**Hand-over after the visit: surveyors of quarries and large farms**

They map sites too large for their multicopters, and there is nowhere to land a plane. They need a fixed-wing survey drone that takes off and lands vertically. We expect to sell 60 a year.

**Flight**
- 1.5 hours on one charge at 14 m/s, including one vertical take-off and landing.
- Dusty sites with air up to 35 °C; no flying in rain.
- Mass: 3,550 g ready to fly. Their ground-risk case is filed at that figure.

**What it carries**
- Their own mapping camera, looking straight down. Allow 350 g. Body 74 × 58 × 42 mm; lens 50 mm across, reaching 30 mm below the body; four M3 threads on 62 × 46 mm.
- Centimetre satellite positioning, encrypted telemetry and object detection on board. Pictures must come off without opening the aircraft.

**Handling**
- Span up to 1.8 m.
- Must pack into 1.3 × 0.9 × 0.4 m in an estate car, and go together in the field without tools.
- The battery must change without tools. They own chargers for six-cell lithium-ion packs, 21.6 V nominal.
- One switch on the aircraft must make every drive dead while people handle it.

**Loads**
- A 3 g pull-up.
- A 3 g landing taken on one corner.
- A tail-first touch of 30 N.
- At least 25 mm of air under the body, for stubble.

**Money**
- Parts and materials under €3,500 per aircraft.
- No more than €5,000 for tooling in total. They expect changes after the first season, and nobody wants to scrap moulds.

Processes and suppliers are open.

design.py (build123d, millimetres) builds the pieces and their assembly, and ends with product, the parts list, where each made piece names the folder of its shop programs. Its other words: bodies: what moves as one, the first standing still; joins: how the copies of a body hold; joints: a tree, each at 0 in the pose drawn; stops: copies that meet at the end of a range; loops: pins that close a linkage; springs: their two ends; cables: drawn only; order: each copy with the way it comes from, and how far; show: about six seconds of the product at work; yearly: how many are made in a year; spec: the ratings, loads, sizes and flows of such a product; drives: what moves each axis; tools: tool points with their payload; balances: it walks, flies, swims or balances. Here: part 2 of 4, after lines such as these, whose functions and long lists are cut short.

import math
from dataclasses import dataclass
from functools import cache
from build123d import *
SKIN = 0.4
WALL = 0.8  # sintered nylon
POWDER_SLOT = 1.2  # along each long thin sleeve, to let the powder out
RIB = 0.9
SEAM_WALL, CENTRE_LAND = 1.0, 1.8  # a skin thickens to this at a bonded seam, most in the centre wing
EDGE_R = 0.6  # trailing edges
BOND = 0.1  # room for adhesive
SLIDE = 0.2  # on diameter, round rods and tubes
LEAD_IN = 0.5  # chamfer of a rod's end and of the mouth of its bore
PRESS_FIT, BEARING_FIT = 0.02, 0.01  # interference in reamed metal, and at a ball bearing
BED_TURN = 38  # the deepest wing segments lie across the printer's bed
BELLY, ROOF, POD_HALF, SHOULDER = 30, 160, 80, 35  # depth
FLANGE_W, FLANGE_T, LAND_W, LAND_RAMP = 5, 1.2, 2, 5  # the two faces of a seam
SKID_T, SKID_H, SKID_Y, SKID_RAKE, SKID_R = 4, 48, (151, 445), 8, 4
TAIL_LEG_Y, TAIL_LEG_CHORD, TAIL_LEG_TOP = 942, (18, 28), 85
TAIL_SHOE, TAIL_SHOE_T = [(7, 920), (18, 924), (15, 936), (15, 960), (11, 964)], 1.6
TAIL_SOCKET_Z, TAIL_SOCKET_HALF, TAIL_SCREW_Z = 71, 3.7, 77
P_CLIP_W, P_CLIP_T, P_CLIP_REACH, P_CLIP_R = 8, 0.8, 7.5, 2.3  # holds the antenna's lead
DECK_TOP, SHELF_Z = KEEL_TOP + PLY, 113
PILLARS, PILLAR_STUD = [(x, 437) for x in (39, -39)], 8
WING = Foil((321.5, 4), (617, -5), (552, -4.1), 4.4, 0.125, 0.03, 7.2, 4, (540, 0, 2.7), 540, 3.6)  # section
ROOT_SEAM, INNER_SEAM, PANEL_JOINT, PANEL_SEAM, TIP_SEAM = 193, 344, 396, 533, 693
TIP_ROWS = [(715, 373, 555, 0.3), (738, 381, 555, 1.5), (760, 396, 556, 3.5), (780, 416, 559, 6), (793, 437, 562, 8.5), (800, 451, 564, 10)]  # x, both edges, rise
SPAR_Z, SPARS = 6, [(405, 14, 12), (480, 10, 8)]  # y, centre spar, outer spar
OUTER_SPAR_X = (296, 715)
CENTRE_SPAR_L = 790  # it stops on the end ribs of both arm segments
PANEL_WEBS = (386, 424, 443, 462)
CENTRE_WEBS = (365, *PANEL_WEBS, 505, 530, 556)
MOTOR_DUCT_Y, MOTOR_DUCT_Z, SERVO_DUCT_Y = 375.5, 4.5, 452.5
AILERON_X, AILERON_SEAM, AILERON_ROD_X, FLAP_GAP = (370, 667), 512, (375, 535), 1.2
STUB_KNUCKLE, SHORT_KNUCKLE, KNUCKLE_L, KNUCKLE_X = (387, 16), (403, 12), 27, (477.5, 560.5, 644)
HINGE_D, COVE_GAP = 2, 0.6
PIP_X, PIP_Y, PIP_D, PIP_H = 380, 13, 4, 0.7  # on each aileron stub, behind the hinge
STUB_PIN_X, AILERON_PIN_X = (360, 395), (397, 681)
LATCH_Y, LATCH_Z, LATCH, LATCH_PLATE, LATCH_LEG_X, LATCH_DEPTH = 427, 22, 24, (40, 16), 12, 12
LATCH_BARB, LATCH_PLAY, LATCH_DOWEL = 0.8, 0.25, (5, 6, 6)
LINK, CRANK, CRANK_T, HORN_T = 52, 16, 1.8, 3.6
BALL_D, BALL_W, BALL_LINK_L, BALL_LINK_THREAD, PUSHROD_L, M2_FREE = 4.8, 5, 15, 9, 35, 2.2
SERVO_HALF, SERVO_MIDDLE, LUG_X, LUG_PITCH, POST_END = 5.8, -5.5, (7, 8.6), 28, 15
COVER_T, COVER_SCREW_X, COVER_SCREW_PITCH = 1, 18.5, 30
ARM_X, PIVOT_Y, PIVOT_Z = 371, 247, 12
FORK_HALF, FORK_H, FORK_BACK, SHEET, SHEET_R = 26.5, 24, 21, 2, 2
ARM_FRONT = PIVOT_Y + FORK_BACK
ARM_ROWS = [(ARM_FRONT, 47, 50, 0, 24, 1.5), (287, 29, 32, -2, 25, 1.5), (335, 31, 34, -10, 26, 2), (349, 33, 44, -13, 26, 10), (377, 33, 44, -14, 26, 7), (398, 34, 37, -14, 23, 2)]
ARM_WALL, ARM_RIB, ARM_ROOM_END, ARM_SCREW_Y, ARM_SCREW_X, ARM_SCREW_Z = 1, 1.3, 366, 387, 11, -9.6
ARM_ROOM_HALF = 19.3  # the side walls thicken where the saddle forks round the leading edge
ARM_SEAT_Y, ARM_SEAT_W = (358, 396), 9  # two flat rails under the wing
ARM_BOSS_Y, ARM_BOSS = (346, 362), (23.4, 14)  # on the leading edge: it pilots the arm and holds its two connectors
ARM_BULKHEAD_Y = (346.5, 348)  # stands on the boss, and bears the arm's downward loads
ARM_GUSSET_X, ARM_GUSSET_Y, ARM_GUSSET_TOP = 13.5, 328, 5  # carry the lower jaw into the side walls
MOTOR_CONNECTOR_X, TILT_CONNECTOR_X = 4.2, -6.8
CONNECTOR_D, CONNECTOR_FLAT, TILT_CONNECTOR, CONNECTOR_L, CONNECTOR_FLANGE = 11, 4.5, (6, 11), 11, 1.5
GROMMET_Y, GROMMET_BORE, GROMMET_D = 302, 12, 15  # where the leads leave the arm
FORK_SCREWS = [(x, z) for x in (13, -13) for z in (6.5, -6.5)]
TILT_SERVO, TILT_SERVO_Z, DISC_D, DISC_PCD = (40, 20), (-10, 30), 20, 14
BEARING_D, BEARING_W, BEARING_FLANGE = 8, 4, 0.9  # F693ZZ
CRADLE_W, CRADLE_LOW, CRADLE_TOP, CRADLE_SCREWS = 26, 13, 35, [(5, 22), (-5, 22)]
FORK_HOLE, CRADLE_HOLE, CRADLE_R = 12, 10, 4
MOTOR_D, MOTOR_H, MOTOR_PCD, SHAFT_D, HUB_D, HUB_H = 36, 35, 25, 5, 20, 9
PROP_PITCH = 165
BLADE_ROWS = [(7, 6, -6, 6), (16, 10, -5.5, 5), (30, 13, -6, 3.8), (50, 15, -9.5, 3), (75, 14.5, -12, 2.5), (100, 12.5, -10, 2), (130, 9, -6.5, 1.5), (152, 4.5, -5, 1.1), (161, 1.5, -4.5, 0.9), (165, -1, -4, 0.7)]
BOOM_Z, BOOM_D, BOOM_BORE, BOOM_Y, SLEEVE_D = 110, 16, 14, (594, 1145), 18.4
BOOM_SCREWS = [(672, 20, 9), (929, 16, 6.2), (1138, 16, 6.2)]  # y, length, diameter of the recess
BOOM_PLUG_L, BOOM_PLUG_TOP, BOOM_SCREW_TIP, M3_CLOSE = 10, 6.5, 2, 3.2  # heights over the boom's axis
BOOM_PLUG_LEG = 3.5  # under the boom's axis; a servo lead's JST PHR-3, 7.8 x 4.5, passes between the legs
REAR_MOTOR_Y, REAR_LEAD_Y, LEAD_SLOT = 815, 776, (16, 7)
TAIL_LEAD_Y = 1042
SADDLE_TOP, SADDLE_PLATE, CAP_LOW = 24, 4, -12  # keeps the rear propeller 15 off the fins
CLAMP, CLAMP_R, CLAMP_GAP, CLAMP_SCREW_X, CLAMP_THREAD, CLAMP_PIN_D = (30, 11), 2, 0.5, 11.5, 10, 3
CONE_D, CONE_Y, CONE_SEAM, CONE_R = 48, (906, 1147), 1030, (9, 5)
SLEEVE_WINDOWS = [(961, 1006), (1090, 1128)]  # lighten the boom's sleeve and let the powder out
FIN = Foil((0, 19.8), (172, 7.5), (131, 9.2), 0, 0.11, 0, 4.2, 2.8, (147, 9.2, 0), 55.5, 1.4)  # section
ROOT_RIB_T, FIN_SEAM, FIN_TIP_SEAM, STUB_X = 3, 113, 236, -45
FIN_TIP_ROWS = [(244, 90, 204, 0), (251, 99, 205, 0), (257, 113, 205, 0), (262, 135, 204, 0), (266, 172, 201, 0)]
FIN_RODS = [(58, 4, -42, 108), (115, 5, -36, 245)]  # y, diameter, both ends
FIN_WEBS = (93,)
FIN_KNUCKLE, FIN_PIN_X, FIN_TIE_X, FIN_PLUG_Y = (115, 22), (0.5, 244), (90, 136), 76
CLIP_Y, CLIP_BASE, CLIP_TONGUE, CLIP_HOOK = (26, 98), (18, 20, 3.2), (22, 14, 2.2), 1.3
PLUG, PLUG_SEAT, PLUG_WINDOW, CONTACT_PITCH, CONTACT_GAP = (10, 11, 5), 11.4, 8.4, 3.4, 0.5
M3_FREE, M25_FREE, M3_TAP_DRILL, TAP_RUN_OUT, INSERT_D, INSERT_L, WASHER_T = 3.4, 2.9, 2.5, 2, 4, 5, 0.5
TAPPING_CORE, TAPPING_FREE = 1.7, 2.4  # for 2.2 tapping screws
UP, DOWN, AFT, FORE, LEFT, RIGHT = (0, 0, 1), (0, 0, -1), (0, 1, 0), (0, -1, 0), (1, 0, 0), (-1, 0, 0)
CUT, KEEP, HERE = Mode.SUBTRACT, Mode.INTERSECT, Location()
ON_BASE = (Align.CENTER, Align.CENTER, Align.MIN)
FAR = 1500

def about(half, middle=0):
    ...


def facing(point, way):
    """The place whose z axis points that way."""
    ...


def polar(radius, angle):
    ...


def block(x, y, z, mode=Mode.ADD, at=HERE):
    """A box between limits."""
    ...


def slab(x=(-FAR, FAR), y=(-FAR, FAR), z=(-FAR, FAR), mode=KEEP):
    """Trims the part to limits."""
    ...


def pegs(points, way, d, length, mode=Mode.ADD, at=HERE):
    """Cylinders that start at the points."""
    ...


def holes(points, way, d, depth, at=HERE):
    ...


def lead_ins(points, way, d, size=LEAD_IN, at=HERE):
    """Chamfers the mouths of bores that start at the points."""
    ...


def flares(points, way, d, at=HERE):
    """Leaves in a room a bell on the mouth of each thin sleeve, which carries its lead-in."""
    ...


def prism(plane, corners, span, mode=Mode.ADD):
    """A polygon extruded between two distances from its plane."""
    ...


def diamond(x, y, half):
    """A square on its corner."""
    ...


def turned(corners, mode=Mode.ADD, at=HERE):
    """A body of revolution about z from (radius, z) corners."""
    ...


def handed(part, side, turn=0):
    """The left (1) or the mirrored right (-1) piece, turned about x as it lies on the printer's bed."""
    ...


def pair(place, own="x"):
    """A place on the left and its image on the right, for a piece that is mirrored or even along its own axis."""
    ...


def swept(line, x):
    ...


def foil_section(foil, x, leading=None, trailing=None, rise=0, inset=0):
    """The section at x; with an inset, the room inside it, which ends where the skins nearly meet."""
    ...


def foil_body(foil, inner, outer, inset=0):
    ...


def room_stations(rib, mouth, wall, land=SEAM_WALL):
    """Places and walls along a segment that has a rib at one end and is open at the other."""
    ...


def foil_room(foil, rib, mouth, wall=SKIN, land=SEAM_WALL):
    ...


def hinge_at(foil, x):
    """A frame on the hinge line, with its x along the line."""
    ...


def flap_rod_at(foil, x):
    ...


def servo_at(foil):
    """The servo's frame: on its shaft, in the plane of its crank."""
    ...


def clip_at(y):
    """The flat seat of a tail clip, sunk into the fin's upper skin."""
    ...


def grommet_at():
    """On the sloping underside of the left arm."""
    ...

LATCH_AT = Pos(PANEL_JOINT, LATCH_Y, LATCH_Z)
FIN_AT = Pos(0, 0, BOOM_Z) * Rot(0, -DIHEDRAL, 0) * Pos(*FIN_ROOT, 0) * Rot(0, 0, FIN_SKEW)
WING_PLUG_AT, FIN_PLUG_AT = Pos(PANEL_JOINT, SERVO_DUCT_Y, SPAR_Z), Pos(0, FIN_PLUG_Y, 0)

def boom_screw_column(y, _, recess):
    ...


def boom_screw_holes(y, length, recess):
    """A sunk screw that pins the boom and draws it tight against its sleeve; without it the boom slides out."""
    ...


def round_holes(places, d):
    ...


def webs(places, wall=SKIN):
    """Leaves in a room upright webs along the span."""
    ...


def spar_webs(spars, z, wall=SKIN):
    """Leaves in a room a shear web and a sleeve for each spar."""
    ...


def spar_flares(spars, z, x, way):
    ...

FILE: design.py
def spar_lands(spars, z, x):
    """Leaves in a room a wide foot on each spar's sleeve and web, where a centre segment is bonded."""
    foot = [(CENTRE_LAND, -2), (CENTRE_LAND, CENTRE_LAND), (SKIN / 2, 2 * CENTRE_LAND)]
    for y, d in spars:
        turned([(0, -2), *(((d + SLIDE) / 2 + wall, h) for wall, h in foot), (0, 2 * CENTRE_LAND)], CUT, facing((x, y, z), LEFT))
        prism(Plane.XY, [(x + h, y + side * wall / 2) for side in (1, -1) for wall, h in foot[::side]], about(40), CUT)


def spar_bores(spars, z, x, way, depth=200):
    """Bores that the spars enter at x."""
    for y, d in spars:
        holes([(x, y, z)], way, d + SLIDE, depth)
        lead_ins([(x, y, z)], way, d + SLIDE)


def flap_gap(foil, span, grow=0):
    """The cove and the cut-out in which a control surface swings."""
    at = hinge_at(foil, span[0])
    with BuildPart() as gap:
        pegs([(-40, 0, 0)], LEFT, 2 * (foil.flap_nose + COVE_GAP + grow), 400, at=at)
        block((-40, 360), (-foil.flap_lip - grow, 120), about(30), at=at)
        slab(x=(span[0] - grow, span[1] + grow))
    return gap.part


def knuckle_slots(foil, knuckles):
    cove = foil.flap_nose + COVE_GAP
    for x, length in knuckles:
        end, half = length / 2 - 2 + BOND, 1.2 + BOND
        corners = [(-end - 2, 0), (-end, -half), (end, -half), (end + 2, 0), (end, half), (-end, half)]
        prism(Plane(hinge_at(foil, x) * Plane.XZ.location), corners, (0, cove + 5), CUT)


def servo_block(foil, ramp):
    """Leaves in a room the walls round a servo's case, its lugs and its cover, each with a ramp toward the printer's bed."""
    for (inner, outer), half, top in (((-3.1, 27.6), 13.2, 7), ((3.9, 21), 18.2, 7), ((-4.5, 31.2), 19.7, 1 - SERVO_HALF)):
        run = top + 12
        corners = [(inner, top), (inner - run * (ramp < 0), -12), (outer + run * (ramp > 0), -12), (outer, top)]
        prism(Plane(servo_at(foil) * Plane.XZ.location), corners, about(half, -SERVO_MIDDLE), CUT)


def cover_screws(z, middle=SERVO_MIDDLE):
    return [(COVER_SCREW_X, y, z) for y in about(COVER_SCREW_PITCH / 2, middle)]


def servo_pocket(foil):
    """The servo lies in the lower skin, screwed to its flush cover."""
    at, depth = servo_at(foil), (-SERVO_HALF, SERVO_HALF + 0.2)
    block((-3.7, 30.2), about(18.7, SERVO_MIDDLE), (-15, -SERVO_HALF), CUT, at)
    block((-2.2, 26.7), about(11.7, SERVO_MIDDLE), depth, CUT, at)
    block((LUG_X[0] - 2.2, POST_END + 0.2), about(17.2, SERVO_MIDDLE), depth, CUT, at)
    block((-2.2, 2.4), about(6.8), depth, CUT, at)
    holes([(0, -12, 0)], RIGHT, 8.5, 26, at)  # the servo's plug draws out through this
    holes(cover_screws(-SERVO_HALF), UP, TAPPING_CORE, 7.5, at)


def plug_block(at, span):
    block(span, about(PLUG[1] / 2 + BOND + RIB), about(PLUG[2] / 2 + BOND + RIB), CUT, at)


def plug_hole(at):
    """A pocket whose floor stops the connector, with a window that passes the plug on its lead."""
    block(about(PLUG[0]), about(PLUG[1] / 2 + BOND), about(PLUG[2] / 2 + BOND), CUT, at)
    block(about(PLUG[0] + 4), about(PLUG_WINDOW / 2), about(PLUG[2] / 2 + BOND), CUT, at)


def flap_section(foil, x, inset=0):
    """A round nose about the hinge and flat flanks to the trailing edge."""
    nose, tail = Vector(x, swept(foil.hinge, x), foil.hinge_z), Vector(x, swept(foil.trailing, x) - EDGE_R, 0)
    aft, up = (tail - nose).normalized(), Vector(LEFT).cross(tail - nose).normalized()
    lean, big, small = (foil.flap_nose - EDGE_R) / (tail - nose).length, foil.flap_nose - inset, EDGE_R
    if inset:
        small = 0.35
        tail -= aft * (inset + small - EDGE_R) / lean
    top, low = (aft * lean + up * side * math.sqrt(1 - lean**2) for side in (1, -1))
    return Face(Wire([
        Edge.make_three_point_arc(nose + top * big, nose - aft * big, nose + low * big),
        Edge.make_line(nose + low * big, tail + low * small),
        Edge.make_three_point_arc(tail + low * small, tail + aft * small, tail + top * small),
        Edge.make_line(tail + top * small, nose + top * big)]))


def gabled(at, x, y, half, way):
    """Leaves in a room a block whose end toward the printer's bed is a roof at 45 degrees; it is printed that way along x."""
    low, high = x[::way]
    corners = [(low - way * half, -half), (low, 0), (low - way * half, half), (high, half), (high, -half)]
    prism(Plane(at * Plane.XZ.location), corners, (-y[1], -y[0]), CUT)


def flap(foil, rib, mouth, notches, tie):
    """A hollow segment of a control surface, shut at one end, with slotted sleeves for its hinge pin and its tie rod."""
    way, depth, bore = 1 if mouth > rib else -1, foil.flap_nose + COVE_GAP, HINGE_D + SLIDE
    hinge, rod, horn = hinge_at(foil, min(rib, mouth) - 10), flap_rod_at(foil, tie[0] - 5), hinge_at(foil, foil.horn_x)
    sleeve, pin_run, tie_run = bore + 2 * WALL, abs(mouth - rib) + 20, tie[1] - tie[0] + 10
    with BuildPart() as sleeves:
        block((0, pin_run), (-10, 0), about(WALL / 2), at=hinge)
        block((0, tie_run), about(WALL / 2 if foil is WING else sleeve / 2 + 0.02), about(10), at=rod)
        for at, reach in ((hinge, pin_run), (rod, tie_run)):
            pegs([(0, 0, 0)], LEFT, sleeve, reach, at=at)
            block((0, reach), (0, sleeve), about(POWDER_SLOT / 2), CUT, at)
    with BuildPart() as room:
        loft([flap_section(foil, x, inset) for x, inset in room_stations(rib, mouth, WALL)], ruled=True)
        add(sleeves.part, mode=CUT)
        for line in (hinge_at, flap_rod_at):
            flares([(0, 0, 0)], (-way, 0, 0), sleeve, line(foil, mouth))
        for x, length in notches:
            block(about(length / 2 + 0.4 + RIB), (-20, depth + WALL), about(20), CUT, hinge_at(foil, x))
        block(about(HORN_T / 2 + 1), (5, 15), about(20), CUT, horn)
    with BuildPart() as segment:
        loft([flap_section(foil, x) for x in (rib, mouth)], ruled=True)
        add(room.part, mode=CUT)
        for x, length in notches:
            block(about(length / 2 + 0.4), (-20, depth), about(20), CUT, hinge_at(foil, x))
        block(about(HORN_T / 2 + BOND), (6 - BOND, 14 + BOND), about(20), CUT, horn)
        for at, reach in ((hinge, pin_run), (rod, tie_run)):
            holes([(0, 0, 0)], LEFT, bore, reach, at)
        for line, x, inward in ((hinge_at, rib, way), (hinge_at, mouth, -way), (flap_rod_at, rib, way), (flap_rod_at, mouth, -way)):
            if line is hinge_at or tie[0] < x < tie[1]:
                lead_ins([(0, 0, 0)], (inward, 0, 0), bore, at=line(foil, x))
        for x, length in notches:
            for side in (1, -1):
                lead_ins([(side * (length / 2 + 0.4), 0, 0)], (side, 0, 0), bore, at=hinge_at(foil, x))
    return segment.part


def knuckle(foil, length):
    """Bonded into the cove; it holds the hinge pin."""
    cove, nose = foil.flap_nose + COVE_GAP - 0.05, foil.flap_nose
    with BuildPart() as piece:
        with BuildSketch(Plane.YZ):
            Circle(cove)
            with Locations((-foil.flap_lip / 2 + 0.05, 0)):
                Rectangle(foil.flap_lip, 2 * nose)
            Rectangle(2 * cove, 2 * nose, align=(Align.MAX, Align.CENTER), mode=KEEP)
            Circle(nose)
        extrude(amount=length / 2, both=True)
        block(about(length / 2 - 2), (-cove - 4, -cove + 1), about(1.2))
        holes([(-length, 0, 0)], LEFT, HINGE_D + BOND, 2 * length)
        for side in (1, -1):
            lead_ins([(side * length / 2, 0, 0)], (-side, 0, 0), HINGE_D + BOND)
        if nose > 6:
            holes([(-length, *polar(4, 60 * k)) for k in range(6)], LEFT, 3.1, 2 * length)  # lightening
    return piece.part


def make_aileron_knuckle():
    return knuckle(WING, KNUCKLE_L)


def make_short_knuckle():
    return knuckle(WING, SHORT_KNUCKLE[1])


def make_stub_knuckle():
    return knuckle(WING, STUB_KNUCKLE[1])


def make_fin_knuckle():
    return knuckle(FIN, FIN_KNUCKLE[1])


def make_horn():
    """Its tang passes through the control surface; its eye lies under the hinge."""
    with BuildPart() as horn:
        with BuildSketch(Plane.YZ):
            Polygon((6, 6.5), (6, -9.5), (-2, -CRANK + 2.5), (2, -CRANK - 2.7), (14, -10.5), (14, 6.5), align=None)
            with Locations((0, -CRANK)):
                Circle(3.5)
        extrude(amount=HORN_T / 2, both=True)
        holes([(-HORN_T, 0, -CRANK)], LEFT, M2_FREE, 2 * HORN_T)
    return horn.part


def make_servo_cover():
    """The servo's lugs are screwed to its two posts; it is symmetric, and fits either side."""
    axis = COVER_T + SERVO_HALF
    with BuildPart() as cover:
        block((-3.5, 30), about(18.5), (0, COVER_T))
        fillet(cover.edges().filter_by(Axis.Z), 2)
        block(about(1.5), about(7.5 - SERVO_MIDDLE), (0, COVER_T), CUT)
        for side in (1, -1):
            block((LUG_X[1], POST_END), (side * 11.6, side * 17), (0, axis + 3))
        holes([(LUG_X[1], y, axis) for y in about(LUG_PITCH / 2)], LEFT, TAPPING_CORE, 5.2)
        holes(cover_screws(0, 0), UP, TAPPING_FREE, COVER_T)
    return cover.part


# ---------------------------------------------------------------- wing

CENTRE_SPARS, OUTER_SPARS = [(y, d) for y, d, _ in SPARS], [(y, d) for y, _, d in SPARS]
PANEL_KNUCKLES = [SHORT_KNUCKLE, *((x, KNUCKLE_L) for x in KNUCKLE_X)]
TIP_RIB_HOLES = [(433.5, SPAR_Z, 12), (SERVO_DUCT_Y, SPAR_Z, 12)]  # y, z, diameter
NOTCHES = [((STUB_KNUCKLE[0] - STUB_KNUCKLE[1] / 2 + SHORT_KNUCKLE[0] + SHORT_KNUCKLE[1] / 2) / 2, SHORT_KNUCKLE[0] - STUB_KNUCKLE[0] + (STUB_KNUCKLE[1] + SHORT_KNUCKLE[1]) / 2), *PANEL_KNUCKLES[1:]]


def rib_holes(x, places):
    """Holes through a rib, between its webs; leads and their plugs pass them."""
    for y, z, d in places:
        holes([(x - 2, y, z)], LEFT, d, 4)


def latch_block():
    block(about(LATCH + 1.2), about(LATCH / 2 + 1.2), (-5.5, 5), CUT, LATCH_AT)


def latch_pocket():
    block(about(LATCH + BOND), about(LATCH / 2 + BOND), (-4.5, 5), CUT, LATCH_AT)
    near, far, half = LATCH_LEG_X - 4 - BOND, LATCH_LEG_X + 4 + BOND, 8 + BOND
    for side in (1, -1):  # pointed, to print without support
        corners = [(near, -half), (far, -half), (LATCH - 0.5, 0), (far, half), (near, half)]
        prism(Plane(LATCH_AT), [(side * x, y) for x, y in corners], (-7, 0), CUT)


@cache
def centre_segment(inner, outer):
    with BuildPart() as room:
        add(foil_room(WING, outer, inner, land=CENTRE_LAND))
        spar_webs(CENTRE_SPARS, SPAR_Z)
        spar_lands(CENTRE_SPARS, SPAR_Z, inner)
        webs(CENTRE_WEBS)
    with BuildPart() as segment:
        add(foil_body(WING, inner, outer))
        add(room.part, mode=CUT)
        spar_bores(CENTRE_SPARS, SPAR_Z, inner, LEFT)
        rib_holes(outer, [(MOTOR_DUCT_Y, MOTOR_DUCT_Z, 16), (433.5, 7, 16), (SERVO_DUCT_Y, 7, 16), (495, 6.5, 14), (517.5, 5.5, 12)])
    return segment.part


def arm_screws(z):
    return [(x, ARM_SCREW_Y, z) for x in about(ARM_SCREW_X, ARM_X)]


def arm_seats(y, grow=0, mode=Mode.ADD):
    for x in about(ARM_SCREW_X, ARM_X):
        block(about(ARM_SEAT_W / 2 + grow, x), y, (ARM_SCREW_Z, -5), mode)


def arm_boss(y, grow=0, mode=Mode.ADD):
    block(about(ARM_BOSS[0] / 2 + grow, ARM_X), y, about(ARM_BOSS[1] / 2 + grow, MOTOR_DUCT_Z), mode)


def arm_connector(x, y=ARM_BOSS_Y[0]):
    return ARM_X + x, y, MOTOR_DUCT_Z


@cache
def arm_segment():
    """The stronger end of the centre wing, which carries the motor arm and the latch."""
    pin = hinge_at(WING, STUB_PIN_X[0])
    with BuildPart() as ribs:  # lead the arm's screws into both spars
        for x, (y, _) in zip(about(ARM_SCREW_X, ARM_X), reversed(CENTRE_SPARS)):
            block(about(ARM_RIB / 2, x), (0, y), about(40))
        holes([(INNER_SEAM, y, z) for y, z in ((MOTOR_DUCT_Y, MOTOR_DUCT_Z), (LATCH_Y, 3), (SERVO_DUCT_Y, SPAR_Z))], LEFT, 13, 60)
    with BuildPart() as room:
        add(foil_room(WING, PANEL_JOINT, INNER_SEAM, WALL))
        spar_webs(CENTRE_SPARS, SPAR_Z, ARM_RIB)
        add(flap_gap(WING, AILERON_X, RIB), mode=CUT)
        latch_block()
        plug_block(WING_PLUG_AT, (-PLUG_SEAT, 1))
        holes(arm_screws(-15), UP, 2 * INSERT_D, ARM_SCREW_Z + 23)
        arm_boss(ARM_BOSS_Y, mode=CUT)
        add(ribs.part, mode=CUT)
        holes([(-2, 0, 0)], LEFT, 5, 13, pin)
    with BuildPart() as segment:
        add(foil_body(WING, INNER_SEAM, PANEL_JOINT))
        arm_seats(ARM_SEAT_Y)
        arm_boss(ARM_BOSS_Y)
        add(room.part, mode=CUT)
        add(flap_gap(WING, AILERON_X), mode=CUT)
        spar_bores(CENTRE_SPARS, SPAR_Z, INNER_SEAM, LEFT, CENTRE_SPAR_L / 2 - INNER_SEAM)
        for y, d in OUTER_SPARS:
            holes([(PANEL_JOINT, y, SPAR_Z)], RIGHT, d + SLIDE, 2)
            lead_ins([(PANEL_JOINT, y, SPAR_Z)], RIGHT, d + SLIDE, 0.3)
        knuckle_slots(WING, [STUB_KNUCKLE])
        latch_pocket()
        plug_hole(WING_PLUG_AT)
        holes([(-0.5, 0, 0)], LEFT, HINGE_D + BOND, 15, pin)
        lead_ins([(0, 0, 0)], RIGHT, HINGE_D + BOND, at=hinge_at(WING, AILERON_X[0]))
        holes(arm_screws(ARM_SCREW_Z), UP, INSERT_D, INSERT_L + 2)
        holes([arm_connector(MOTOR_CONNECTOR_X)], AFT, CONNECTOR_D + SLIDE, ARM_BOSS_Y[1] - ARM_BOSS_Y[0])
        block(about(TILT_CONNECTOR[0] / 2 + BOND, ARM_X + TILT_CONNECTOR_X), ARM_BOSS_Y, about(TILT_CONNECTOR[1] / 2 + BOND, MOTOR_DUCT_Z), CUT)
    return segment.part


@cache
def inner_panel():
    with BuildPart() as room:
        add(foil_room(WING, PANEL_JOINT, PANEL_SEAM))
        spar_webs(OUTER_SPARS, SPAR_Z)
        spar_flares(OUTER_SPARS, SPAR_Z, PANEL_SEAM, RIGHT)
        webs(PANEL_WEBS)
        near, far = about(5, LATCH_LEG_X)  # a notch in the web under the latch
        prism(Plane(LATCH_AT * Plane.XZ.location), [(near, -5), (near, -16), (far, -16), (far + 11, -5)], about(9))
        add(flap_gap(WING, AILERON_X, SKIN), mode=CUT)
        latch_block()
        plug_block(WING_PLUG_AT, (-1, PLUG_SEAT))
    with BuildPart() as segment:
        add(foil_body(WING, PANEL_JOINT, PANEL_SEAM))
        add(room.part, mode=CUT)
        add(flap_gap(WING, AILERON_X), mode=CUT)
        spar_bores(OUTER_SPARS, SPAR_Z, PANEL_SEAM, RIGHT)
        knuckle_slots(WING, PANEL_KNUCKLES)
        latch_pocket()
        plug_hole(WING_PLUG_AT)
    return segment.part


@cache
def outer_panel():
    pin = hinge_at(WING, AILERON_X[1])
    with BuildPart() as room:
        add(foil_room(WING, TIP_SEAM, PANEL_SEAM))
        spar_webs(OUTER_SPARS, SPAR_Z)
        spar_flares(OUTER_SPARS, SPAR_Z, PANEL_SEAM, LEFT)
        webs(PANEL_WEBS)
        add(flap_gap(WING, AILERON_X, SKIN), mode=CUT)
        gabled(Pos(AILERON_X[1], swept(WING.hinge, AILERON_X[1]), 3), (0, WALL), (-9, 70), 10, -1)
        servo_block(WING, 1)
        holes([(0, 0, 0)], LEFT, 4, 30, pin)
    with BuildPart() as segment:
        add(foil_body(WING, PANEL_SEAM, TIP_SEAM))
        add(room.part, mode=CUT)
        add(flap_gap(WING, AILERON_X), mode=CUT)
        spar_bores(OUTER_SPARS, SPAR_Z, PANEL_SEAM, LEFT)
        knuckle_slots(WING, PANEL_KNUCKLES)
        servo_pocket(WING)
        holes([(-1, 0, 0)], LEFT, HINGE_D + BOND, AILERON_PIN_X[1] - AILERON_X[1] + 1.5, pin)
        lead_ins([(0, 0, 0)], LEFT, HINGE_D + BOND, at=pin)
        rib_holes(TIP_SEAM, TIP_RIB_HOLES)
    return segment.part


def tip_body(foil, seam, rows):
    with BuildPart() as body:
        loft([foil_section(foil, seam), *(foil_section(foil, *row) for row in rows)])
    return body.part


def tip_room(foil, seam, rows):
    """The room in a tip, which leaves its swept leading edge solid."""
    rows = [(seam, swept(foil.leading, seam), swept(foil.trailing, seam), 0), *rows]
    with BuildPart() as room:
        loft([foil_section(foil, x, leading + min(k, 2), trailing, rise, WALL) for k, (x, leading, trailing, rise) in enumerate(rows)])
        slab(x=(seam + RIB, rows[-1][0] - FLANGE_T))
    return room.part


@cache
def wing_tip():
    with BuildPart() as room:
        add(tip_room(WING, TIP_SEAM, TIP_ROWS))
        for y, d in OUTER_SPARS:
            holes([(TIP_SEAM, y, SPAR_Z)], LEFT, d + SLIDE + 2 * WALL, OUTER_SPAR_X[1] - TIP_SEAM)
        block((TIP_SEAM, FAR), about(WALL / 2, OUTER_SPARS[1][0] + 18), about(40), CUT)
    with BuildPart() as tip:
        add(tip_body(WING, TIP_SEAM, TIP_ROWS))
        add(room.part, mode=CUT)
        spar_bores(OUTER_SPARS, SPAR_Z, TIP_SEAM, LEFT, OUTER_SPAR_X[1] - TIP_SEAM + 0.5)
        rib_holes(TIP_SEAM, [*TIP_RIB_HOLES, (508, 4, 6)])
    return tip.part


def aileron_stub():
    """Stays on the centre wing; the aileron's tie rod slides into it as the panel goes on."""
    chord = swept(WING.trailing, PIP_X) - swept(WING.hinge, PIP_X)
    flank = math.degrees(math.asin((WING.flap_nose - EDGE_R) / chord) + math.atan(WING.hinge_z / chord))
    with BuildPart() as stub:
        add(flap(WING, AILERON_X[0] + FLAP_GAP, PANEL_JOINT - 0.4, NOTCHES, AILERON_ROD_X))
        with Locations(hinge_at(WING, PIP_X) * Rot(-flank, 0, 0) * Pos(0, PIP_Y, WING.flap_nose - 0.3)):
            Cone(PIP_D / 2 + 0.5, PIP_D / 5, PIP_H + 0.3, align=ON_BASE)
    return stub.part


def inner_aileron():
    return flap(WING, PANEL_JOINT + 0.4, AILERON_SEAM, NOTCHES, AILERON_ROD_X)


def outer_aileron():
    return flap(WING, AILERON_X[1] - FLAP_GAP, AILERON_SEAM, NOTCHES, AILERON_ROD_X)


def arm_section(y, top_width, width, bottom, top, shoulder, inset=0):
    a, b, low, high = top_width / 2 - inset / 2, width / 2 - inset, bottom + inset, top - inset
    side = [(b - 2, low), (b, low + 2), (b, high - shoulder), (min(a - inset / 2, b - 1), high)]
    with BuildSketch(Plane.XZ.offset(-y)) as section:
        Polygon(*((ARM_X + x, z) for x, z in side), *((ARM_X - x, z) for x, z in reversed(side)), align=None)
    return section.sketch


@cache
def motor_arm():
    """A hollow beam whose saddle wraps the wing's leading edge. Two screws draw it on to its seats, and it comes off with its motor."""
    low = ARM_ROWS[-1][3]
    with BuildPart() as room:
        loft([arm_section(*row, ARM_WALL) for row in ARM_ROWS[:-1]], ruled=True)
        slab(about(ARM_ROOM_HALF, ARM_X), (ARM_FRONT + 2, ARM_ROOM_END))
        for x, z in FORK_SCREWS:  # each insert's boss stands on the top or the bottom wall
            way = math.copysign(1, z)
            block(about(INSERT_D, ARM_X + x), (ARM_FRONT, ARM_FRONT + INSERT_L + 2), (PIVOT_Z + z - way * INSERT_D, PIVOT_Z + way * FORK_H), CUT)
        slab(y=(ARM_SEAT_Y[0] - 3, FAR), z=(low, 0), mode=CUT)
        slab(y=ARM_BULKHEAD_Y, z=(0, FAR), mode=CUT)
        gusset = [(ARM_GUSSET_Y, low), (ARM_GUSSET_Y, low + 5), (ARM_BULKHEAD_Y[0], ARM_GUSSET_TOP), (ARM_ROOM_END, ARM_GUSSET_TOP), (ARM_ROOM_END, low)]
        for side in (1, -1):
            prism(Plane.YZ, gusset, (ARM_X + side * ARM_GUSSET_X, ARM_X + side * FORK_HALF), CUT)
        add(foil_body(WING, INNER_SEAM, PANEL_JOINT, -BOND - ARM_WALL), mode=CUT)
    with BuildPart() as arm:
        loft([arm_section(*row) for row in ARM_ROWS], ruled=True)
        prism(Plane.YZ, [(335, low + 4.5), (ARM_SEAT_Y[0], low - 6), (ARM_SCREW_Y - 3, low - 6), (ARM_SEAT_Y[1], low + 1)], about(2, ARM_X))  # stiffens the lower jaw
        add(room.part, mode=CUT)
        add(foil_body(WING, INNER_SEAM, PANEL_JOINT, -BOND), mode=CUT)
        arm_seats((ARM_SEAT_Y[0] - 0.3, FAR), 0.2, CUT)
        arm_boss((ARM_BOSS_Y[0] - 5, FAR), 0.2, CUT)
        block(about(ARM_BOSS[0] / 2 + 0.2, ARM_X), (ARM_BULKHEAD_Y[1], ARM_ROOM_END), about(ARM_BOSS[1] / 2, PIVOT_Z), CUT)  # open behind the bulkhead
        prism(Plane.YZ, diamond(ARM_BULKHEAD_Y[1], MOTOR_DUCT_Z + ARM_BOSS[1] / 2 + 0.2, LEAD_IN), about(ARM_BOSS[0] / 2 + 0.2, ARM_X), CUT)  # leads the boss in
        holes([(ARM_X + x, ARM_FRONT, PIVOT_Z + z) for x, z in FORK_SCREWS], AFT, INSERT_D, INSERT_L + 1)
        holes([(ARM_X, ARM_FRONT, PIVOT_Z)], AFT, 14, 10)
        holes(arm_screws(0), DOWN, M3_FREE, 20)
        holes([(0, 0, -1)], UP, GROMMET_D, 4, grommet_at())
    return arm.part


def make_left_wing_root():
    return handed(centre_segment(POD_HALF, ROOT_SEAM), 1, BED_TURN)


def make_right_wing_root():
    return handed(centre_segment(POD_HALF, ROOT_SEAM), -1, BED_TURN)


def make_left_inner_wing():
    return handed(centre_segment(ROOT_SEAM, INNER_SEAM), 1, BED_TURN)


def make_right_inner_wing():
    return handed(centre_segment(ROOT_SEAM, INNER_SEAM), -1, BED_TURN)


def make_left_arm_segment():
    return handed(arm_segment(), 1)

def make_right_arm_segment():
    return handed(arm_segment(), -1)


def make_left_inner_panel():
    return handed(inner_panel(), 1)


def make_right_inner_panel():
    return handed(inner_panel(), -1)


def make_left_outer_panel():
    return handed(outer_panel(), 1)


def make_right_outer_panel():
    return handed(outer_panel(), -1)


def make_left_wing_tip():
    return handed(wing_tip(), 1)


def make_right_wing_tip():
    return handed(wing_tip(), -1)


def make_left_aileron_stub():
    return handed(aileron_stub(), 1)


def make_right_aileron_stub():
    return handed(aileron_stub(), -1)


def make_left_inner_aileron():
    return handed(inner_aileron(), 1)


def make_right_inner_aileron():
    return handed(inner_aileron(), -1)


def make_left_outer_aileron():
    return handed(outer_aileron(), 1)


def make_right_outer_aileron():
    return handed(outer_aileron(), -1)


def make_left_motor_arm():
    return handed(motor_arm(), 1)


def make_right_motor_arm():
    return handed(motor_arm(), -1)


def make_latch_keeper():
    """Half of the latch's frame; one is bonded on each side of the panel joint."""
    with BuildPart() as keeper:
        block((0, LATCH), about(LATCH / 2), (-4.5, 0))
        fillet(keeper.edges().filter_by(Axis.Z).group_by(Axis.X)[-1], 1.5)
        block(about(4, LATCH_LEG_X), about(8), (-LATCH_DEPTH, -4))
        block((0, LATCH - 2.2), about(LATCH / 2 - 2.2), (-3, 0), CUT)
        block(about(LATCH_DOWEL[0] / 2 + LATCH_PLAY, LATCH_LEG_X), about(6.1), (-LATCH_DEPTH, 0), CUT)
    return keeper.part


def make_latch_clip():
    """A staple across the panel joint. Two dowels take the pull; its prongs snap under the keepers on 45 degree barbs, and a fingernail levers it out with 16 N."""
    prong = [(4.8, -3), (6, -3), (6, -LATCH_DEPTH), (6 + LATCH_BARB, -LATCH_DEPTH - LATCH_BARB), (5.7, -LATCH_DEPTH - 3), (4.8, -LATCH_DEPTH - 3)]
    with BuildPart() as clip:
        block(about(LATCH_PLATE[0] / 2), about(LATCH_PLATE[1] / 2), (-3, -0.2))
        chamfer(clip.edges().filter_by(Axis.Y).group_by(Axis.Z)[0], 1.4)
        with Locations(*((x, 0, -3 - LATCH_DOWEL[2]) for x in about(LATCH_LEG_X))):
            Box(*LATCH_DOWEL, align=ON_BASE)
        chamfer(clip.edges().group_by(Axis.Z)[0], LEAD_IN)
        for x in about(LATCH_LEG_X):
            for side in (1, -1):
                prism(Plane.YZ, [(side * y, z) for y, z in prong], about(2, x))
    return clip.part


# ---------------------------------------------------------------- tail

FIN_SPARS = [(y, d) for y, d, *_ in FIN_RODS]
RUDDERVATOR_X = (ROOT_RIB_T, FIN_TIP_SEAM)
FINS_AT = pair(FIN_AT, "z")


def clip_grooves(floor=0):
    length, width, _ = CLIP_TONGUE
    for y in CLIP_Y:
        block((-1, length + 3), about(width / 2 + 0.3), (floor, 6), CUT, clip_at(y))


@cache
def tail_cone():
    """Both halves of the cone, with the stubs that the fins plug into."""
    (front, back), radius, axis = CONE_Y, CONE_D / 2, facing((0, 0, BOOM_Z), AFT)
    chord, slot = TAIL_LEG_CHORD[1] + SLIDE, SKID_T + SLIDE
    with BuildPart() as stub_room:
        add(foil_body(FIN, STUB_X, -1.3, WALL))
        for y, d in FIN_SPARS:
            block((STUB_X, 0), about(ARM_RIB / 2, y), about(20), CUT)
        for y in CLIP_Y:
            prism(Plane(clip_at(y) * Plane.YZ.location), [(-10.5, -1), (10.5, -1), (17, 6), (-17, 6)], (-CLIP_BASE[0] - 1, 0), CUT)
        plug_block(FIN_PLUG_AT, (-PLUG_SEAT, 0))
    with BuildPart() as stub:
        add(foil_body(FIN, STUB_X, 0))
        for y in CLIP_Y:
            block((-CLIP_BASE[0] - BOND, 1), about(CLIP_BASE[1] / 2 + BOND), (0, 6), CUT, clip_at(y))
    both = lambda part: [FIN_AT * part, (FIN_AT * part).mirror(Plane.YZ)]
    with BuildPart() as room:
        inner = radius - WALL
        turned([(0, front + 1.2), (16, front + 1.2), (20.5, front + 3.3), (inner, front + CONE_R[0]), (inner, back - 7), (17, back - 1.5), (0, back - 1.5)], at=axis)
        add(both(stub_room.part))
        holes([(0, front, BOOM_Z)], AFT, BOOM_D + SLIDE + 2 * WALL, back - front)
        window = [(BOOM_D, -10), (1, 0), (BOOM_D, 10)]
        for start, end in SLEEVE_WINDOWS:
            prism(Plane.XZ, [(side * x, BOOM_Z + side * z) for side in (1, -1) for x, z in window], (-start, -end))
        for screw in BOOM_SCREWS[1:]:
            boom_screw_column(*screw)
        for at in FINS_AT:
            for y, d, inner_end, _ in FIN_RODS:
                block((inner_end - 6, 0), about(d / 2 + 1.1, y), about(d / 2 + 1.1), CUT, at)
        slab(y=about(FLANGE_T, CONE_SEAM), mode=CUT)
        block(about(FLANGE_T / 2), about(chord / 2, TAIL_LEG_Y), (0, BOOM_Z), CUT)  # leads the tail skid's load to the boom
        slab(y=about(WALL / 2, TAIL_LEG_Y), z=(0, BOOM_Z), mode=CUT)  # holds its socket upright in a drifting landing
    with BuildPart() as cone:
        pegs([(0, front, BOOM_Z)], AFT, CONE_D, back - front)
        for k, r in zip((0, -1), CONE_R):
            fillet(cone.faces().sort_by(Axis.Y)[k].edges(), r)
        add(both(stub.part))
        with BuildSketch(Plane((0, TAIL_LEG_Y, TAIL_SOCKET_Z))):  # the tail skid's socket
            RectangleRounded(2 * TAIL_SOCKET_HALF, chord + 2 * TAIL_SOCKET_HALF - slot, 2)
        extrude(amount=BOOM_Z - TAIL_SOCKET_Z)
        add(room.part, mode=CUT)
        block(about(slot / 2), about(chord / 2, TAIL_LEG_Y), (0, TAIL_LEG_TOP), CUT)
        holes([(TAIL_SOCKET_HALF, TAIL_LEG_Y, TAIL_SCREW_Z)], RIGHT, M3_FREE, 2 * TAIL_SOCKET_HALF)
        holes([(0, front, BOOM_Z)], AFT, BOOM_D + SLIDE, BOOM_Y[1] - front + 0.3)
        lead_ins([(0, front, BOOM_Z)], AFT, BOOM_D + SLIDE)
        holes([(x, CONE_SEAM - 2, BOOM_Z - 9) for x in about(13)], AFT, 11, 4)  # lightening
        for screw in BOOM_SCREWS[1:]:
            boom_screw_holes(*screw)
        for at in FINS_AT:
            for y, d, inner_end, _ in FIN_RODS:
                holes([(1, y, 0)], RIGHT, d + SLIDE, 1.5 - inner_end, at)
                lead_ins([(0, y, 0)], RIGHT, d + SLIDE, at=at)
            plug_hole(at * FIN_PLUG_AT)
    return cone.part


def make_front_tail_cone():
    with BuildPart() as half:
        add(tail_cone())
        slab(y=(0, CONE_SEAM))
    return half.part


def make_rear_tail_cone():
    with BuildPart() as half:
        add(tail_cone())
        slab(y=(CONE_SEAM, FAR))
        lead_ins([(0, CONE_SEAM, BOOM_Z)], AFT, BOOM_D + SLIDE)
        # It slides on over the boom's grommet, with the servo leads laid in this channel
        block(about(LEAD_SLOT[1] / 2 + 1.5), (CONE_SEAM, TAIL_LEAD_Y + LEAD_SLOT[0] / 2 + 3), (BOOM_Z, BOOM_Z + BOOM_D), CUT)
    return half.part


def make_tail_skid():
    """A leg on a broad shoe; it plugs into the tail cone, and one bolt frees it when it is worn."""
    foot, head = (chord / 2 for chord in TAIL_LEG_CHORD)
    edge = [(foot, 0), (head, TAIL_SOCKET_Z - 1), (head, TAIL_LEG_TOP)]
    with BuildPart() as skid:
        with BuildSketch(Plane((0, TAIL_LEG_Y, 0), AFT, LEFT)):
            Polygon(*edge, *((-y, z) for y, z in reversed(edge)), align=None)
            round_holes([(0, TAIL_SCREW_Z)], M3_FREE)
            with Locations((0, TAIL_SOCKET_Z / 2)):
                SlotOverall(TAIL_SOCKET_Z / 2, foot, rotation=90, mode=CUT)
        extrude(amount=SKID_T / 2, both=True)
        chamfer(skid.edges().group_by(Axis.Z)[-1], LEAD_IN)
        prism(Plane.XY, [*TAIL_SHOE, *((-x, y) for x, y in reversed(TAIL_SHOE))], (0, TAIL_SHOE_T))
        prism(Plane.XZ, [(-head, TAIL_SHOE_T), (head, TAIL_SHOE_T), (0, head)], about(TAIL_SHOE_T / 2, -TAIL_LEG_Y))
    return skid.part


def make_boom_plug():
    """Bonded into the boom under each screw: its upper half holds an insert, and the leads pass between its legs."""
    radius = BOOM_BORE / 2 - BOND
    with BuildPart() as plug:
        pegs([(0, -BOOM_PLUG_L / 2, 0)], AFT, 2 * radius, BOOM_PLUG_L)
        chamfer(plug.edges().filter_by(GeomType.CIRCLE), 0.3)
        with BuildSketch(Plane.XZ):
            Circle(radius - 1)
            with Locations((0, -0.3)):
                Rectangle(BOOM_BORE, BOOM_BORE, align=(Align.CENTER, Align.MIN), mode=CUT)
        extrude(amount=BOOM_PLUG_L, both=True, mode=CUT)
        slab(z=(-BOOM_PLUG_LEG, BOOM_PLUG_TOP))
        holes([(0, 0, BOOM_PLUG_TOP)], DOWN, INSERT_D, INSERT_L + 1)
    return plug.part


def make_fin_root_rib():
    """Grooved for the clips on both edges, so that it fits either fin."""
    with BuildPart() as rib:
        add(foil_body(FIN, 0, ROOT_RIB_T))
        spar_bores(FIN_SPARS, 0, ROOT_RIB_T, RIGHT)
        plug_hole(FIN_PLUG_AT)
        holes([(-2, 0, 0)], LEFT, HINGE_D + BOND, 8, hinge_at(FIN, 0))
        lead_ins([(0, 0, 0)], LEFT, HINGE_D + BOND, at=hinge_at(FIN, 0))
        clip_grooves(-CLIP_HOOK - 0.2)
        slab(z=(0, FAR))
        mirror(about=Plane.XY)
    return rib.part


@cache
def inner_fin():
    length, width, _ = CLIP_TONGUE
    with BuildPart() as room:
        add(foil_room(FIN, ROOT_RIB_T, FIN_SEAM))
        spar_webs(FIN_SPARS, 0)
        webs(FIN_WEBS)
        add(flap_gap(FIN, RUDDERVATOR_X, SKIN), mode=CUT)
        servo_block(FIN, -1)
        plug_block(FIN_PLUG_AT, (0, PLUG_SEAT))
        for y in CLIP_Y:
            block((0, length + 4), about(width / 2 + 1.2), (-2.5, 6), CUT, clip_at(y))
    with BuildPart() as segment:
        add(foil_body(FIN, ROOT_RIB_T, FIN_SEAM))
        add(room.part, mode=CUT)
        add(flap_gap(FIN, (0, FIN_TIP_SEAM)), mode=CUT)
        spar_bores(FIN_SPARS, 0, ROOT_RIB_T, LEFT)
        knuckle_slots(FIN, [FIN_KNUCKLE])
        servo_pocket(FIN)
        plug_hole(FIN_PLUG_AT)
        clip_grooves()
        for y in CLIP_Y:  # the hook drops in here
            block((length - 5.2, length + 3), about(width / 2 + 0.3), (-1.6, 0), CUT, clip_at(y))
    return segment.part


def make_left_inner_fin():
    return handed(inner_fin(), 1)


def make_right_inner_fin():
    return handed(inner_fin(), -1)


def make_outer_fin():
    span = (0, FIN_TIP_SEAM + 5)
    with BuildPart() as room:
        add(foil_room(FIN, FIN_SEAM, FIN_TIP_SEAM))
        spar_webs(FIN_SPARS[1:], 0)
        webs(FIN_WEBS)
        block((-40, 360), (-FIN.flap_nose - COVE_GAP - RIB, 120), about(30), CUT, hinge_at(FIN, 0))
    with BuildPart() as segment:
        add(foil_body(FIN, FIN_SEAM, FIN_TIP_SEAM))
        add(room.part, mode=CUT)
        add(flap_gap(FIN, span), mode=CUT)
        spar_bores(FIN_SPARS[1:], 0, FIN_SEAM, LEFT)
        knuckle_slots(FIN, [FIN_KNUCKLE])
        holes([(FIN_SEAM - 1, y, 0) for y in (72, 86, 100, 128)], LEFT, 8, 3)  # lightening
    return segment.part


def make_fin_tip():
    (y, d, _, rod_end), pin = FIN_RODS[1], hinge_at(FIN, FIN_TIP_SEAM)
    with BuildPart() as sleeves:
        pegs([(FIN_TIP_SEAM, y, 0)], LEFT, d + SLIDE + 2 * WALL, 20)
        pegs([(-1, 0, 0)], LEFT, HINGE_D + BOND + 3 * WALL, 20, at=pin)
        slab(x=(FIN_TIP_SEAM, rod_end))
    with BuildPart() as room:
        add(tip_room(FIN, FIN_TIP_SEAM, FIN_TIP_ROWS[:-1]))
        add(sleeves.part, mode=CUT)
    with BuildPart() as tip:
        add(tip_body(FIN, FIN_TIP_SEAM, FIN_TIP_ROWS))
        add(room.part, mode=CUT)
        spar_bores([(y, d)], 0, FIN_TIP_SEAM, LEFT, rod_end - FIN_TIP_SEAM + 0.5)
        holes([(-1, 0, 0)], LEFT, HINGE_D + BOND, rod_end - FIN_TIP_SEAM + 1.6, pin)
        lead_ins([(0, 0, 0)], LEFT, HINGE_D + BOND, at=pin)
        holes([(FIN_TIP_SEAM, v, 0) for v in (130, 145)], LEFT, 6, 2)  # let the powder out
    return tip.part


def make_inner_ruddervator():
    return flap(FIN, ROOT_RIB_T + FLAP_GAP, FIN_SEAM, [FIN_KNUCKLE], FIN_TIE_X)


def make_outer_ruddervator():
    return flap(FIN, FIN_TIP_SEAM - FLAP_GAP, FIN_SEAM, [FIN_KNUCKLE], FIN_TIE_X)


def make_tail_clip():
    """Bonded to the stub; its tongue rides over the fin's root and hooks into it."""
    length, width, thickness = CLIP_TONGUE
    tongue = [(-1, 0), (length - 5, 0), (length - 5, -CLIP_HOOK), (length - 3.5, -CLIP_HOOK), (length, 1), (length, thickness + 1), (length - 1.5, thickness + 1), (length - 3, thickness), (-1, thickness)]
    with BuildPart() as clip:
        block((-CLIP_BASE[0], 0), about(CLIP_BASE[1] / 2), (0, CLIP_BASE[2]))
        chamfer(clip.edges().group_by(Axis.Z)[-1], 0.6)
        prism(Plane.XZ, tongue, about(width / 2))
    return clip.part


# ---------------------------------------------------------------- motor mounts

MOTOR_SCREWS = [polar(MOTOR_PCD / 2, 45 + 90 * k) for k in range(4)]
DISC_SCREWS = [polar(DISC_PCD / 2, 45 + 90 * k) for k in range(4)]


def channel(plane, half, back, end, width):
    """Sheet bent to a U: its outside is half to each side and its back at that height; its legs run down to end."""
    with BuildSketch(plane) as section:
        for inset, mode in ((0, Mode.ADD), (SHEET, CUT)):
            with Locations((0, back - inset)):
                RectangleRounded(2 * (half - inset), 200, SHEET_R + SHEET - inset, align=(Align.CENTER, Align.MAX), mode=mode)
        with Locations((0, end)):
            Rectangle(FAR, FAR, align=(Align.CENTER, Align.MIN), mode=KEEP)
    extrude(section.sketch, width / 2, both=True)


def make_tilt_fork():
    """Bolted to the arm; the tilt axis is its x axis."""
    with BuildPart() as fork:
        channel(Plane.XY, FORK_HALF, FORK_BACK, -FORK_H, FORK_H)
        with BuildSketch(Plane.YZ):
            Circle(FORK_H / 2)
            Rectangle(2 * FORK_BACK, FORK_H, align=(Align.MIN, Align.CENTER))
        extrude(amount=2 * FORK_HALF, both=True, mode=KEEP)
        holes([(x, FORK_BACK, z) for x, z in FORK_SCREWS], FORE, M3_FREE, SHEET)
        holes([(0, FORK_BACK, 0)], FORE, FORK_HOLE, SHEET)
        holes([(FORK_HALF, y, z) for y, z in [(0, 0), *DISC_SCREWS]], RIGHT, M3_FREE, SHEET)
        holes([(-FORK_HALF, 0, 0)], LEFT, BEARING_D - BEARING_FIT, SHEET)
    return fork.part


def make_motor_cradle():
    """Straddles the tilt servo and carries the motor."""
    half = TILT_SERVO[0] / 2 + SHEET
    with BuildPart() as cradle:
        channel(Plane.XZ, half, CRADLE_TOP, CRADLE_LOW, CRADLE_W)
        fillet(cradle.edges().filter_by(Axis.X).group_by(Axis.Z)[0], CRADLE_R)
        holes([(x, y, CRADLE_TOP) for x, y in MOTOR_SCREWS], DOWN, M3_FREE, SHEET)
        holes([(0, 0, CRADLE_TOP)], DOWN, CRADLE_HOLE, SHEET)
        holes([(-half, y, z) for y, z in CRADLE_SCREWS], LEFT, M25_FREE, 2 * half)
    return cradle.part


def make_motor_saddle():
    """Upper half of the clamp on the boom, with the rear motor's plate."""
    with BuildPart() as saddle:
        pegs([(0, 0, SADDLE_TOP)], DOWN, MOTOR_D, SADDLE_PLATE)
        with BuildSketch(Plane.XY.offset(CLAMP_GAP)):
            RectangleRounded(*CLAMP, CLAMP_R)
        extrude(amount=SADDLE_TOP - SADDLE_PLATE - CLAMP_GAP)
        holes([(0, -CLAMP[1], 0)], AFT, BOOM_D, 2 * CLAMP[1])
        holes([(x, y, SADDLE_TOP) for x, y in MOTOR_SCREWS], DOWN, M3_FREE, SADDLE_PLATE)
        for d, depth in ((3, CLAMP_THREAD), (M3_TAP_DRILL, CLAMP_THREAD + TAP_RUN_OUT)):  # M3
            holes([(x, 0, CLAMP_GAP) for x in about(CLAMP_SCREW_X)], UP, d, depth)
    return saddle.part


def make_clamp_cap():
    """Lower half of the clamp; its pin keys into the boom."""
    with BuildPart() as cap:
        with BuildSketch(Plane.XY.offset(CAP_LOW)):
            RectangleRounded(*CLAMP, CLAMP_R)
        extrude(amount=-CAP_LOW - CLAMP_GAP)
        holes([(0, -CLAMP[1], 0)], AFT, BOOM_D, 2 * CLAMP[1])
        holes([(x, 0, 0) for x in about(CLAMP_SCREW_X)], DOWN, M3_FREE, -CAP_LOW)
        holes([(0, 0, 0)], DOWN, CLAMP_PIN_D - PRESS_FIT, -CAP_LOW)
    return cap.part


# ---------------------------------------------------------------- bought parts


def key_socket(top, across, depth):
    with BuildSketch(Plane.XY.offset(top)) as hexagon:
        RegularPolygon(across / 2, 6, major_radius=False)
    extrude(hexagon.sketch, depth, DOWN, mode=CUT)


def shank(d, length):
    return [(0, -length), (0.38 * d, -length), (d / 2, 0.12 * d - length), (d / 2, 0)]


def make_cap_screw(length, d=3):
    head, key = {3: (5.5, 2.5), 2: (3.8, 1.5)}[d]
    with BuildPart() as screw:  # ISO 4762
        turned([*shank(d, length), (head / 2, 0), (head / 2, 0.9 * d), (head / 2 - d / 12, d), (0, d)])
        key_socket(d, key, 0.55 * d)
    return screw.part


def make_button_screw(length, d=3):
    head, height = {3: (5.7, 1.65), 2.5: (4.7, 1.4)}[d]
    with BuildPart() as screw:  # ISO 7380
        turned([*shank(d, length), (head / 2, 0), (head / 2, 0.15 * height), (0.456 * head, 0.4 * height), (0.2 * head, height), (0, height)])
        key_socket(height, d / 2, 0.6 * height)
    return screw.part


def make_tapping_screw(d, length):
    with BuildPart() as screw:
        turned([(0, -length), (0.1 * d, -length), (d / 2, 0.8 * d - length), (d / 2, 0), (0.95 * d, 0), (0.95 * d, 0.48 * d), (0.63 * d, 0.83 * d), (0, 0.83 * d)])
        for turn in (0, 90):
            block(about(0.45 * d), about(0.1 * d), (0.4 * d, d), CUT, Rot(0, 0, turn))
    return screw.part


def make_lock_nut(d):
    across, hexagon, height = {2: (4, 1.6, 2.2), 2.5: (5, 2, 2.75), 3: (5.5, 2.4, 4), 5: (8, 4.7, 6.2)}[d]
    with BuildPart() as nut:  # ISO 10511
        with BuildSketch():
            RegularPolygon(across / 2, 6, major_radius=False)
        extrude(amount=hexagon)
        turned([(0, hexagon), (0.47 * across, hexagon), (0.4 * across, height), (0, height)])
        holes([(0, 0, 0)], UP, d, height)
    return nut.part


def make_tube(d, bore, length, start=0):
    """Tube, rod, spacer or washer, along z."""
    with BuildPart() as tube:
        pegs([(0, 0, start)], UP, d, length)
        if bore:
            holes([(0, 0, start)], UP, bore, length)
    return tube.part


def make_rod(d, bore, length, start=0):
    """A carbon tube or rod along z, with a lead-in on each end."""
    tip = d / 2 - LEAD_IN
    with BuildPart() as rod:
        turned([(bore / 2, 0), (tip, 0), (d / 2, 1), (d / 2, length - 1), (tip, length), (bore / 2, length)], at=Pos(0, 0, start))
    return rod.part


def lead_slot(at, grow, mode):
    """In the boom's top wall; it passes a motor's bullets or a servo lead's plug."""
    with BuildSketch(Plane(at)) as slot:
        SlotOverall(*(size + 2 * grow for size in LEAD_SLOT), rotation=90)
    extrude(slot.sketch, BOOM_D, UP, mode=mode)


def make_boom():
    """Its holes and slots all lie in one upright plane, and are drilled in one clamping."""
    with BuildPart() as boom:
        add(facing((0, BOOM_Y[0], BOOM_Z), AFT) * make_rod(BOOM_D, BOOM_BORE, BOOM_Y[1] - BOOM_Y[0]))
        holes([(0, y, BOOM_Z) for y, *_ in BOOM_SCREWS], UP, M3_CLOSE, BOOM_D)
        holes([(0, REAR_MOTOR_Y, BOOM_Z)], DOWN, CLAMP_PIN_D + BOND, BOOM_D)
        for y in (REAR_LEAD_Y, TAIL_LEAD_Y):
            lead_slot(Pos(0, y, BOOM_Z), 0, CUT)
    return boom.part


def make_boom_grommet():
    """Keeps the leads off the carbon's cut edge."""
    start = [(0, -LEAD_SLOT[0], 0)]
    with BuildPart() as wall:
        pegs(start, AFT, BOOM_D, 2 * LEAD_SLOT[0])
        holes(start, AFT, BOOM_BORE, 2 * LEAD_SLOT[0])
        lead_slot(HERE, 0, CUT)
    with BuildPart() as grommet:
        pegs(start, AFT, BOOM_D + 1.6, 2 * LEAD_SLOT[0])
        holes(start, AFT, BOOM_BORE - 1.6, 2 * LEAD_SLOT[0])
        lead_slot(HERE, 1, KEEP)
        add(wall.part, mode=CUT)
        lead_slot(HERE, -1, CUT)
    return grommet.part


def make_arm_grommet():
    bore, neck, lip = GROMMET_BORE / 2, GROMMET_D / 2, GROMMET_D / 2 + 1.5
    with BuildPart() as grommet:
        turned([(bore, -1.5), (lip - 0.5, -1.5), (lip, 0), (neck, 0), (neck, ARM_WALL), (lip, ARM_WALL), (lip - 0.5, ARM_WALL + 1.5), (bore, ARM_WALL + 1.5)])
    return grommet.part


def make_pillar():
    """Male-female standoff; its stud clamps the power deck to the keel."""
    height = SHELF_Z - DECK_TOP
    with BuildPart() as pillar:
        with BuildSketch():
            RegularPolygon(2.75, 6, major_radius=False)
        extrude(amount=height)
        turned([*shank(3, PILLAR_STUD), (0, 0)])
        holes([(0, 0, height)], DOWN, 3, 8)
    return pillar.part


def make_p_clip():
    """Its two tabs lie on z = 0, and its loop runs along x."""
    with BuildPart() as clip:
        block(about(P_CLIP_W / 2), (-P_CLIP_W / 2, P_CLIP_REACH), (0, 2 * P_CLIP_T))
        loop = [(-P_CLIP_W / 2, P_CLIP_REACH, P_CLIP_R)]
        pegs(loop, LEFT, 2 * P_CLIP_R, P_CLIP_W)
        holes(loop, LEFT, 2 * (P_CLIP_R - P_CLIP_T), P_CLIP_W)
        holes([(0, 0, 0)], UP, M3_FREE, 2 * P_CLIP_T)
    return clip.part


def make_motor_stator():
    """Base, bearing tower and twelve wound teeth; four M3 on a 25 mm circle."""
    with BuildPart() as stator:
        turned([(0, 0), (MOTOR_D / 2 - 1, 0), (MOTOR_D / 2 - 0.5, 0.5), (MOTOR_D / 2 - 0.5, 4.5), (MOTOR_D / 2 - 2, 6), (6.5, 6), (6.5, 27), (0, 27)])
        for k in range(12):
            block((6, 13.6), about(1.9), (8.5, 26), at=Rot(0, 0, 30 * k))
            block((13.6, 14.7), about(3), (9.5, 25), at=Rot(0, 0, 30 * k))
        holes([(0, 0, 0)], UP, SHAFT_D + 0.05, 27)
        holes([(0, 0, 0)], UP, 9, 2)
        holes([(x, y, 0) for x, y in MOTOR_SCREWS], UP, 3, 5.5)
        holes([(*polar(MOTOR_PCD / 2, 90 * k), 0) for k in (0, 3)], UP, 5, 6)
    return stator.part


def make_motor_rotor():
    """Vented bell with its magnets, and the shaft with its M5 thread."""
    radius = MOTOR_D / 2
    with BuildPart() as rotor:
        turned([(0, 0.6), (4, 0.6), (4, 1.95), (SHAFT_D / 2, 1.95), (SHAFT_D / 2, 27.05), (6, 27.05), (6, 29.5), (15.4, 28), (15.4, 7), (radius, 7), (radius, 29.5),
                (radius - 1.5, 31), (7, 33), (7, MOTOR_H), (SHAFT_D / 2, MOTOR_H), (SHAFT_D / 2, MOTOR_H + 18), (0, MOTOR_H + 18)])
        with BuildSketch(Plane.XY.offset(27.5)):
            with PolarLocations(12.3, 18):
                Trapezoid(3, 6, 83, rotation=90)
        extrude(amount=8, mode=CUT)
    return rotor.part


def make_propeller(hand=1):
    """Thin electric 13 x 6.5; hand 1 turns anticlockwise seen from above."""
    sections = []
    for radius, leading, trailing, thickness in BLADE_ROWS:
        pitch = min(math.atan(PROP_PITCH / (2 * math.pi * radius)), radius / 60)
        chord = (leading - trailing) / math.cos(pitch)
        at = Pos(radius, hand * leading, HUB_H / 2 + 0.55 * leading * math.tan(pitch)) * Rot(hand * math.degrees(pitch), 0, 0)
        outline = [(1, 0.03), (0.65, 0.42), (0.3, 0.62), (0.08, 0.4), (0, 0), (0.08, -0.28), (0.3, -0.38), (0.65, -0.25), (1, -0.03)]
        skin = Edge.make_spline([Vector(0, -hand * chord * u, thickness * v) for u, v in outline], parameters=list(range(9)))
        sections.append(at * Face(Wire([skin, Edge.make_line(skin @ 1, skin @ 0)])))
    with BuildPart() as blade:
        loft(sections)
    with BuildPart() as propeller:
        pegs([(0, 0, 0)], UP, HUB_D, HUB_H)
        add([blade.part, Rot(0, 0, 180) * blade.part])
        holes([(0, 0, -1)], UP, SHAFT_D + BOND, HUB_H + 2)
    return propeller.part


def make_tilt_servo():
    """The case of a dual-shaft servo, with the idle boss opposite the output."""
    half, inside = TILT_SERVO[0] / 2, FORK_HALF + BEARING_FLANGE - BEARING_W
    with BuildPart() as case:
        block(about(half), about(TILT_SERVO[1] / 2), TILT_SERVO_Z)
        fillet(case.edges().filter_by(Axis.X), 2)
        pegs([(half, 0, 0)], LEFT, 10, 1)
        pegs([(-half, 0, 0)], RIGHT, 10, 2)
        pegs([(-half, 0, 0)], RIGHT, 4.6, inside - half)
        holes([(half + 1, 0, 0)], RIGHT, 6.05, 9)
        holes([(-inside, 0, 0)], LEFT, 3, 8)
        for side in (1, -1):
            holes([(side * half, y, z) for y, z in CRADLE_SCREWS], (-side, 0, 0), 2.5, 6)
    return case.part


def make_tilt_output():
    """The 25-tooth 6 mm spline with its disc."""
    face = FORK_HALF - SHEET
    with BuildPart() as output:
        pegs([(face, 0, 0)], RIGHT, DISC_D, 2.9)
        pegs([(face, 0, 0)], RIGHT, 6, face - TILT_SERVO[0] / 2 + 7.95)
        holes([(face, y, z) for y, z in DISC_SCREWS], RIGHT, 3, 3)
        holes([(face, 0, 0)], RIGHT, 3, 8)
    return output.part


def make_bearing_outer():
    with BuildPart() as ring:
        turned([(2.35, 0.3), (3.4, 0.3), (3.4, 0), (4.75, 0), (4.75, BEARING_FLANGE), (BEARING_D / 2, BEARING_FLANGE), (BEARING_D / 2, BEARING_W), (3.4, BEARING_W), (3.4, BEARING_W - 0.3), (2.35, BEARING_W - 0.3)])
    return ring.part


def make_servo():
    """A 12 g servo lying on its side, its shaft along x."""
    with BuildPart() as case:
        block((5, 26.5), about(11.5, SERVO_MIDDLE), about(SERVO_HALF))
        block(LUG_X, about(LUG_PITCH / 2 + 2.3, SERVO_MIDDLE), about(SERVO_HALF))
        pegs([(2.5, 0, 0)], LEFT, 11, 3)
        holes([(2.5, 0, 0)], LEFT, 4.65, 6)
        holes([(LUG_X[0], y, 0) for y in about(LUG_PITCH / 2, SERVO_MIDDLE)], LEFT, 2.3, LUG_X[1] - LUG_X[0])
    return case.part
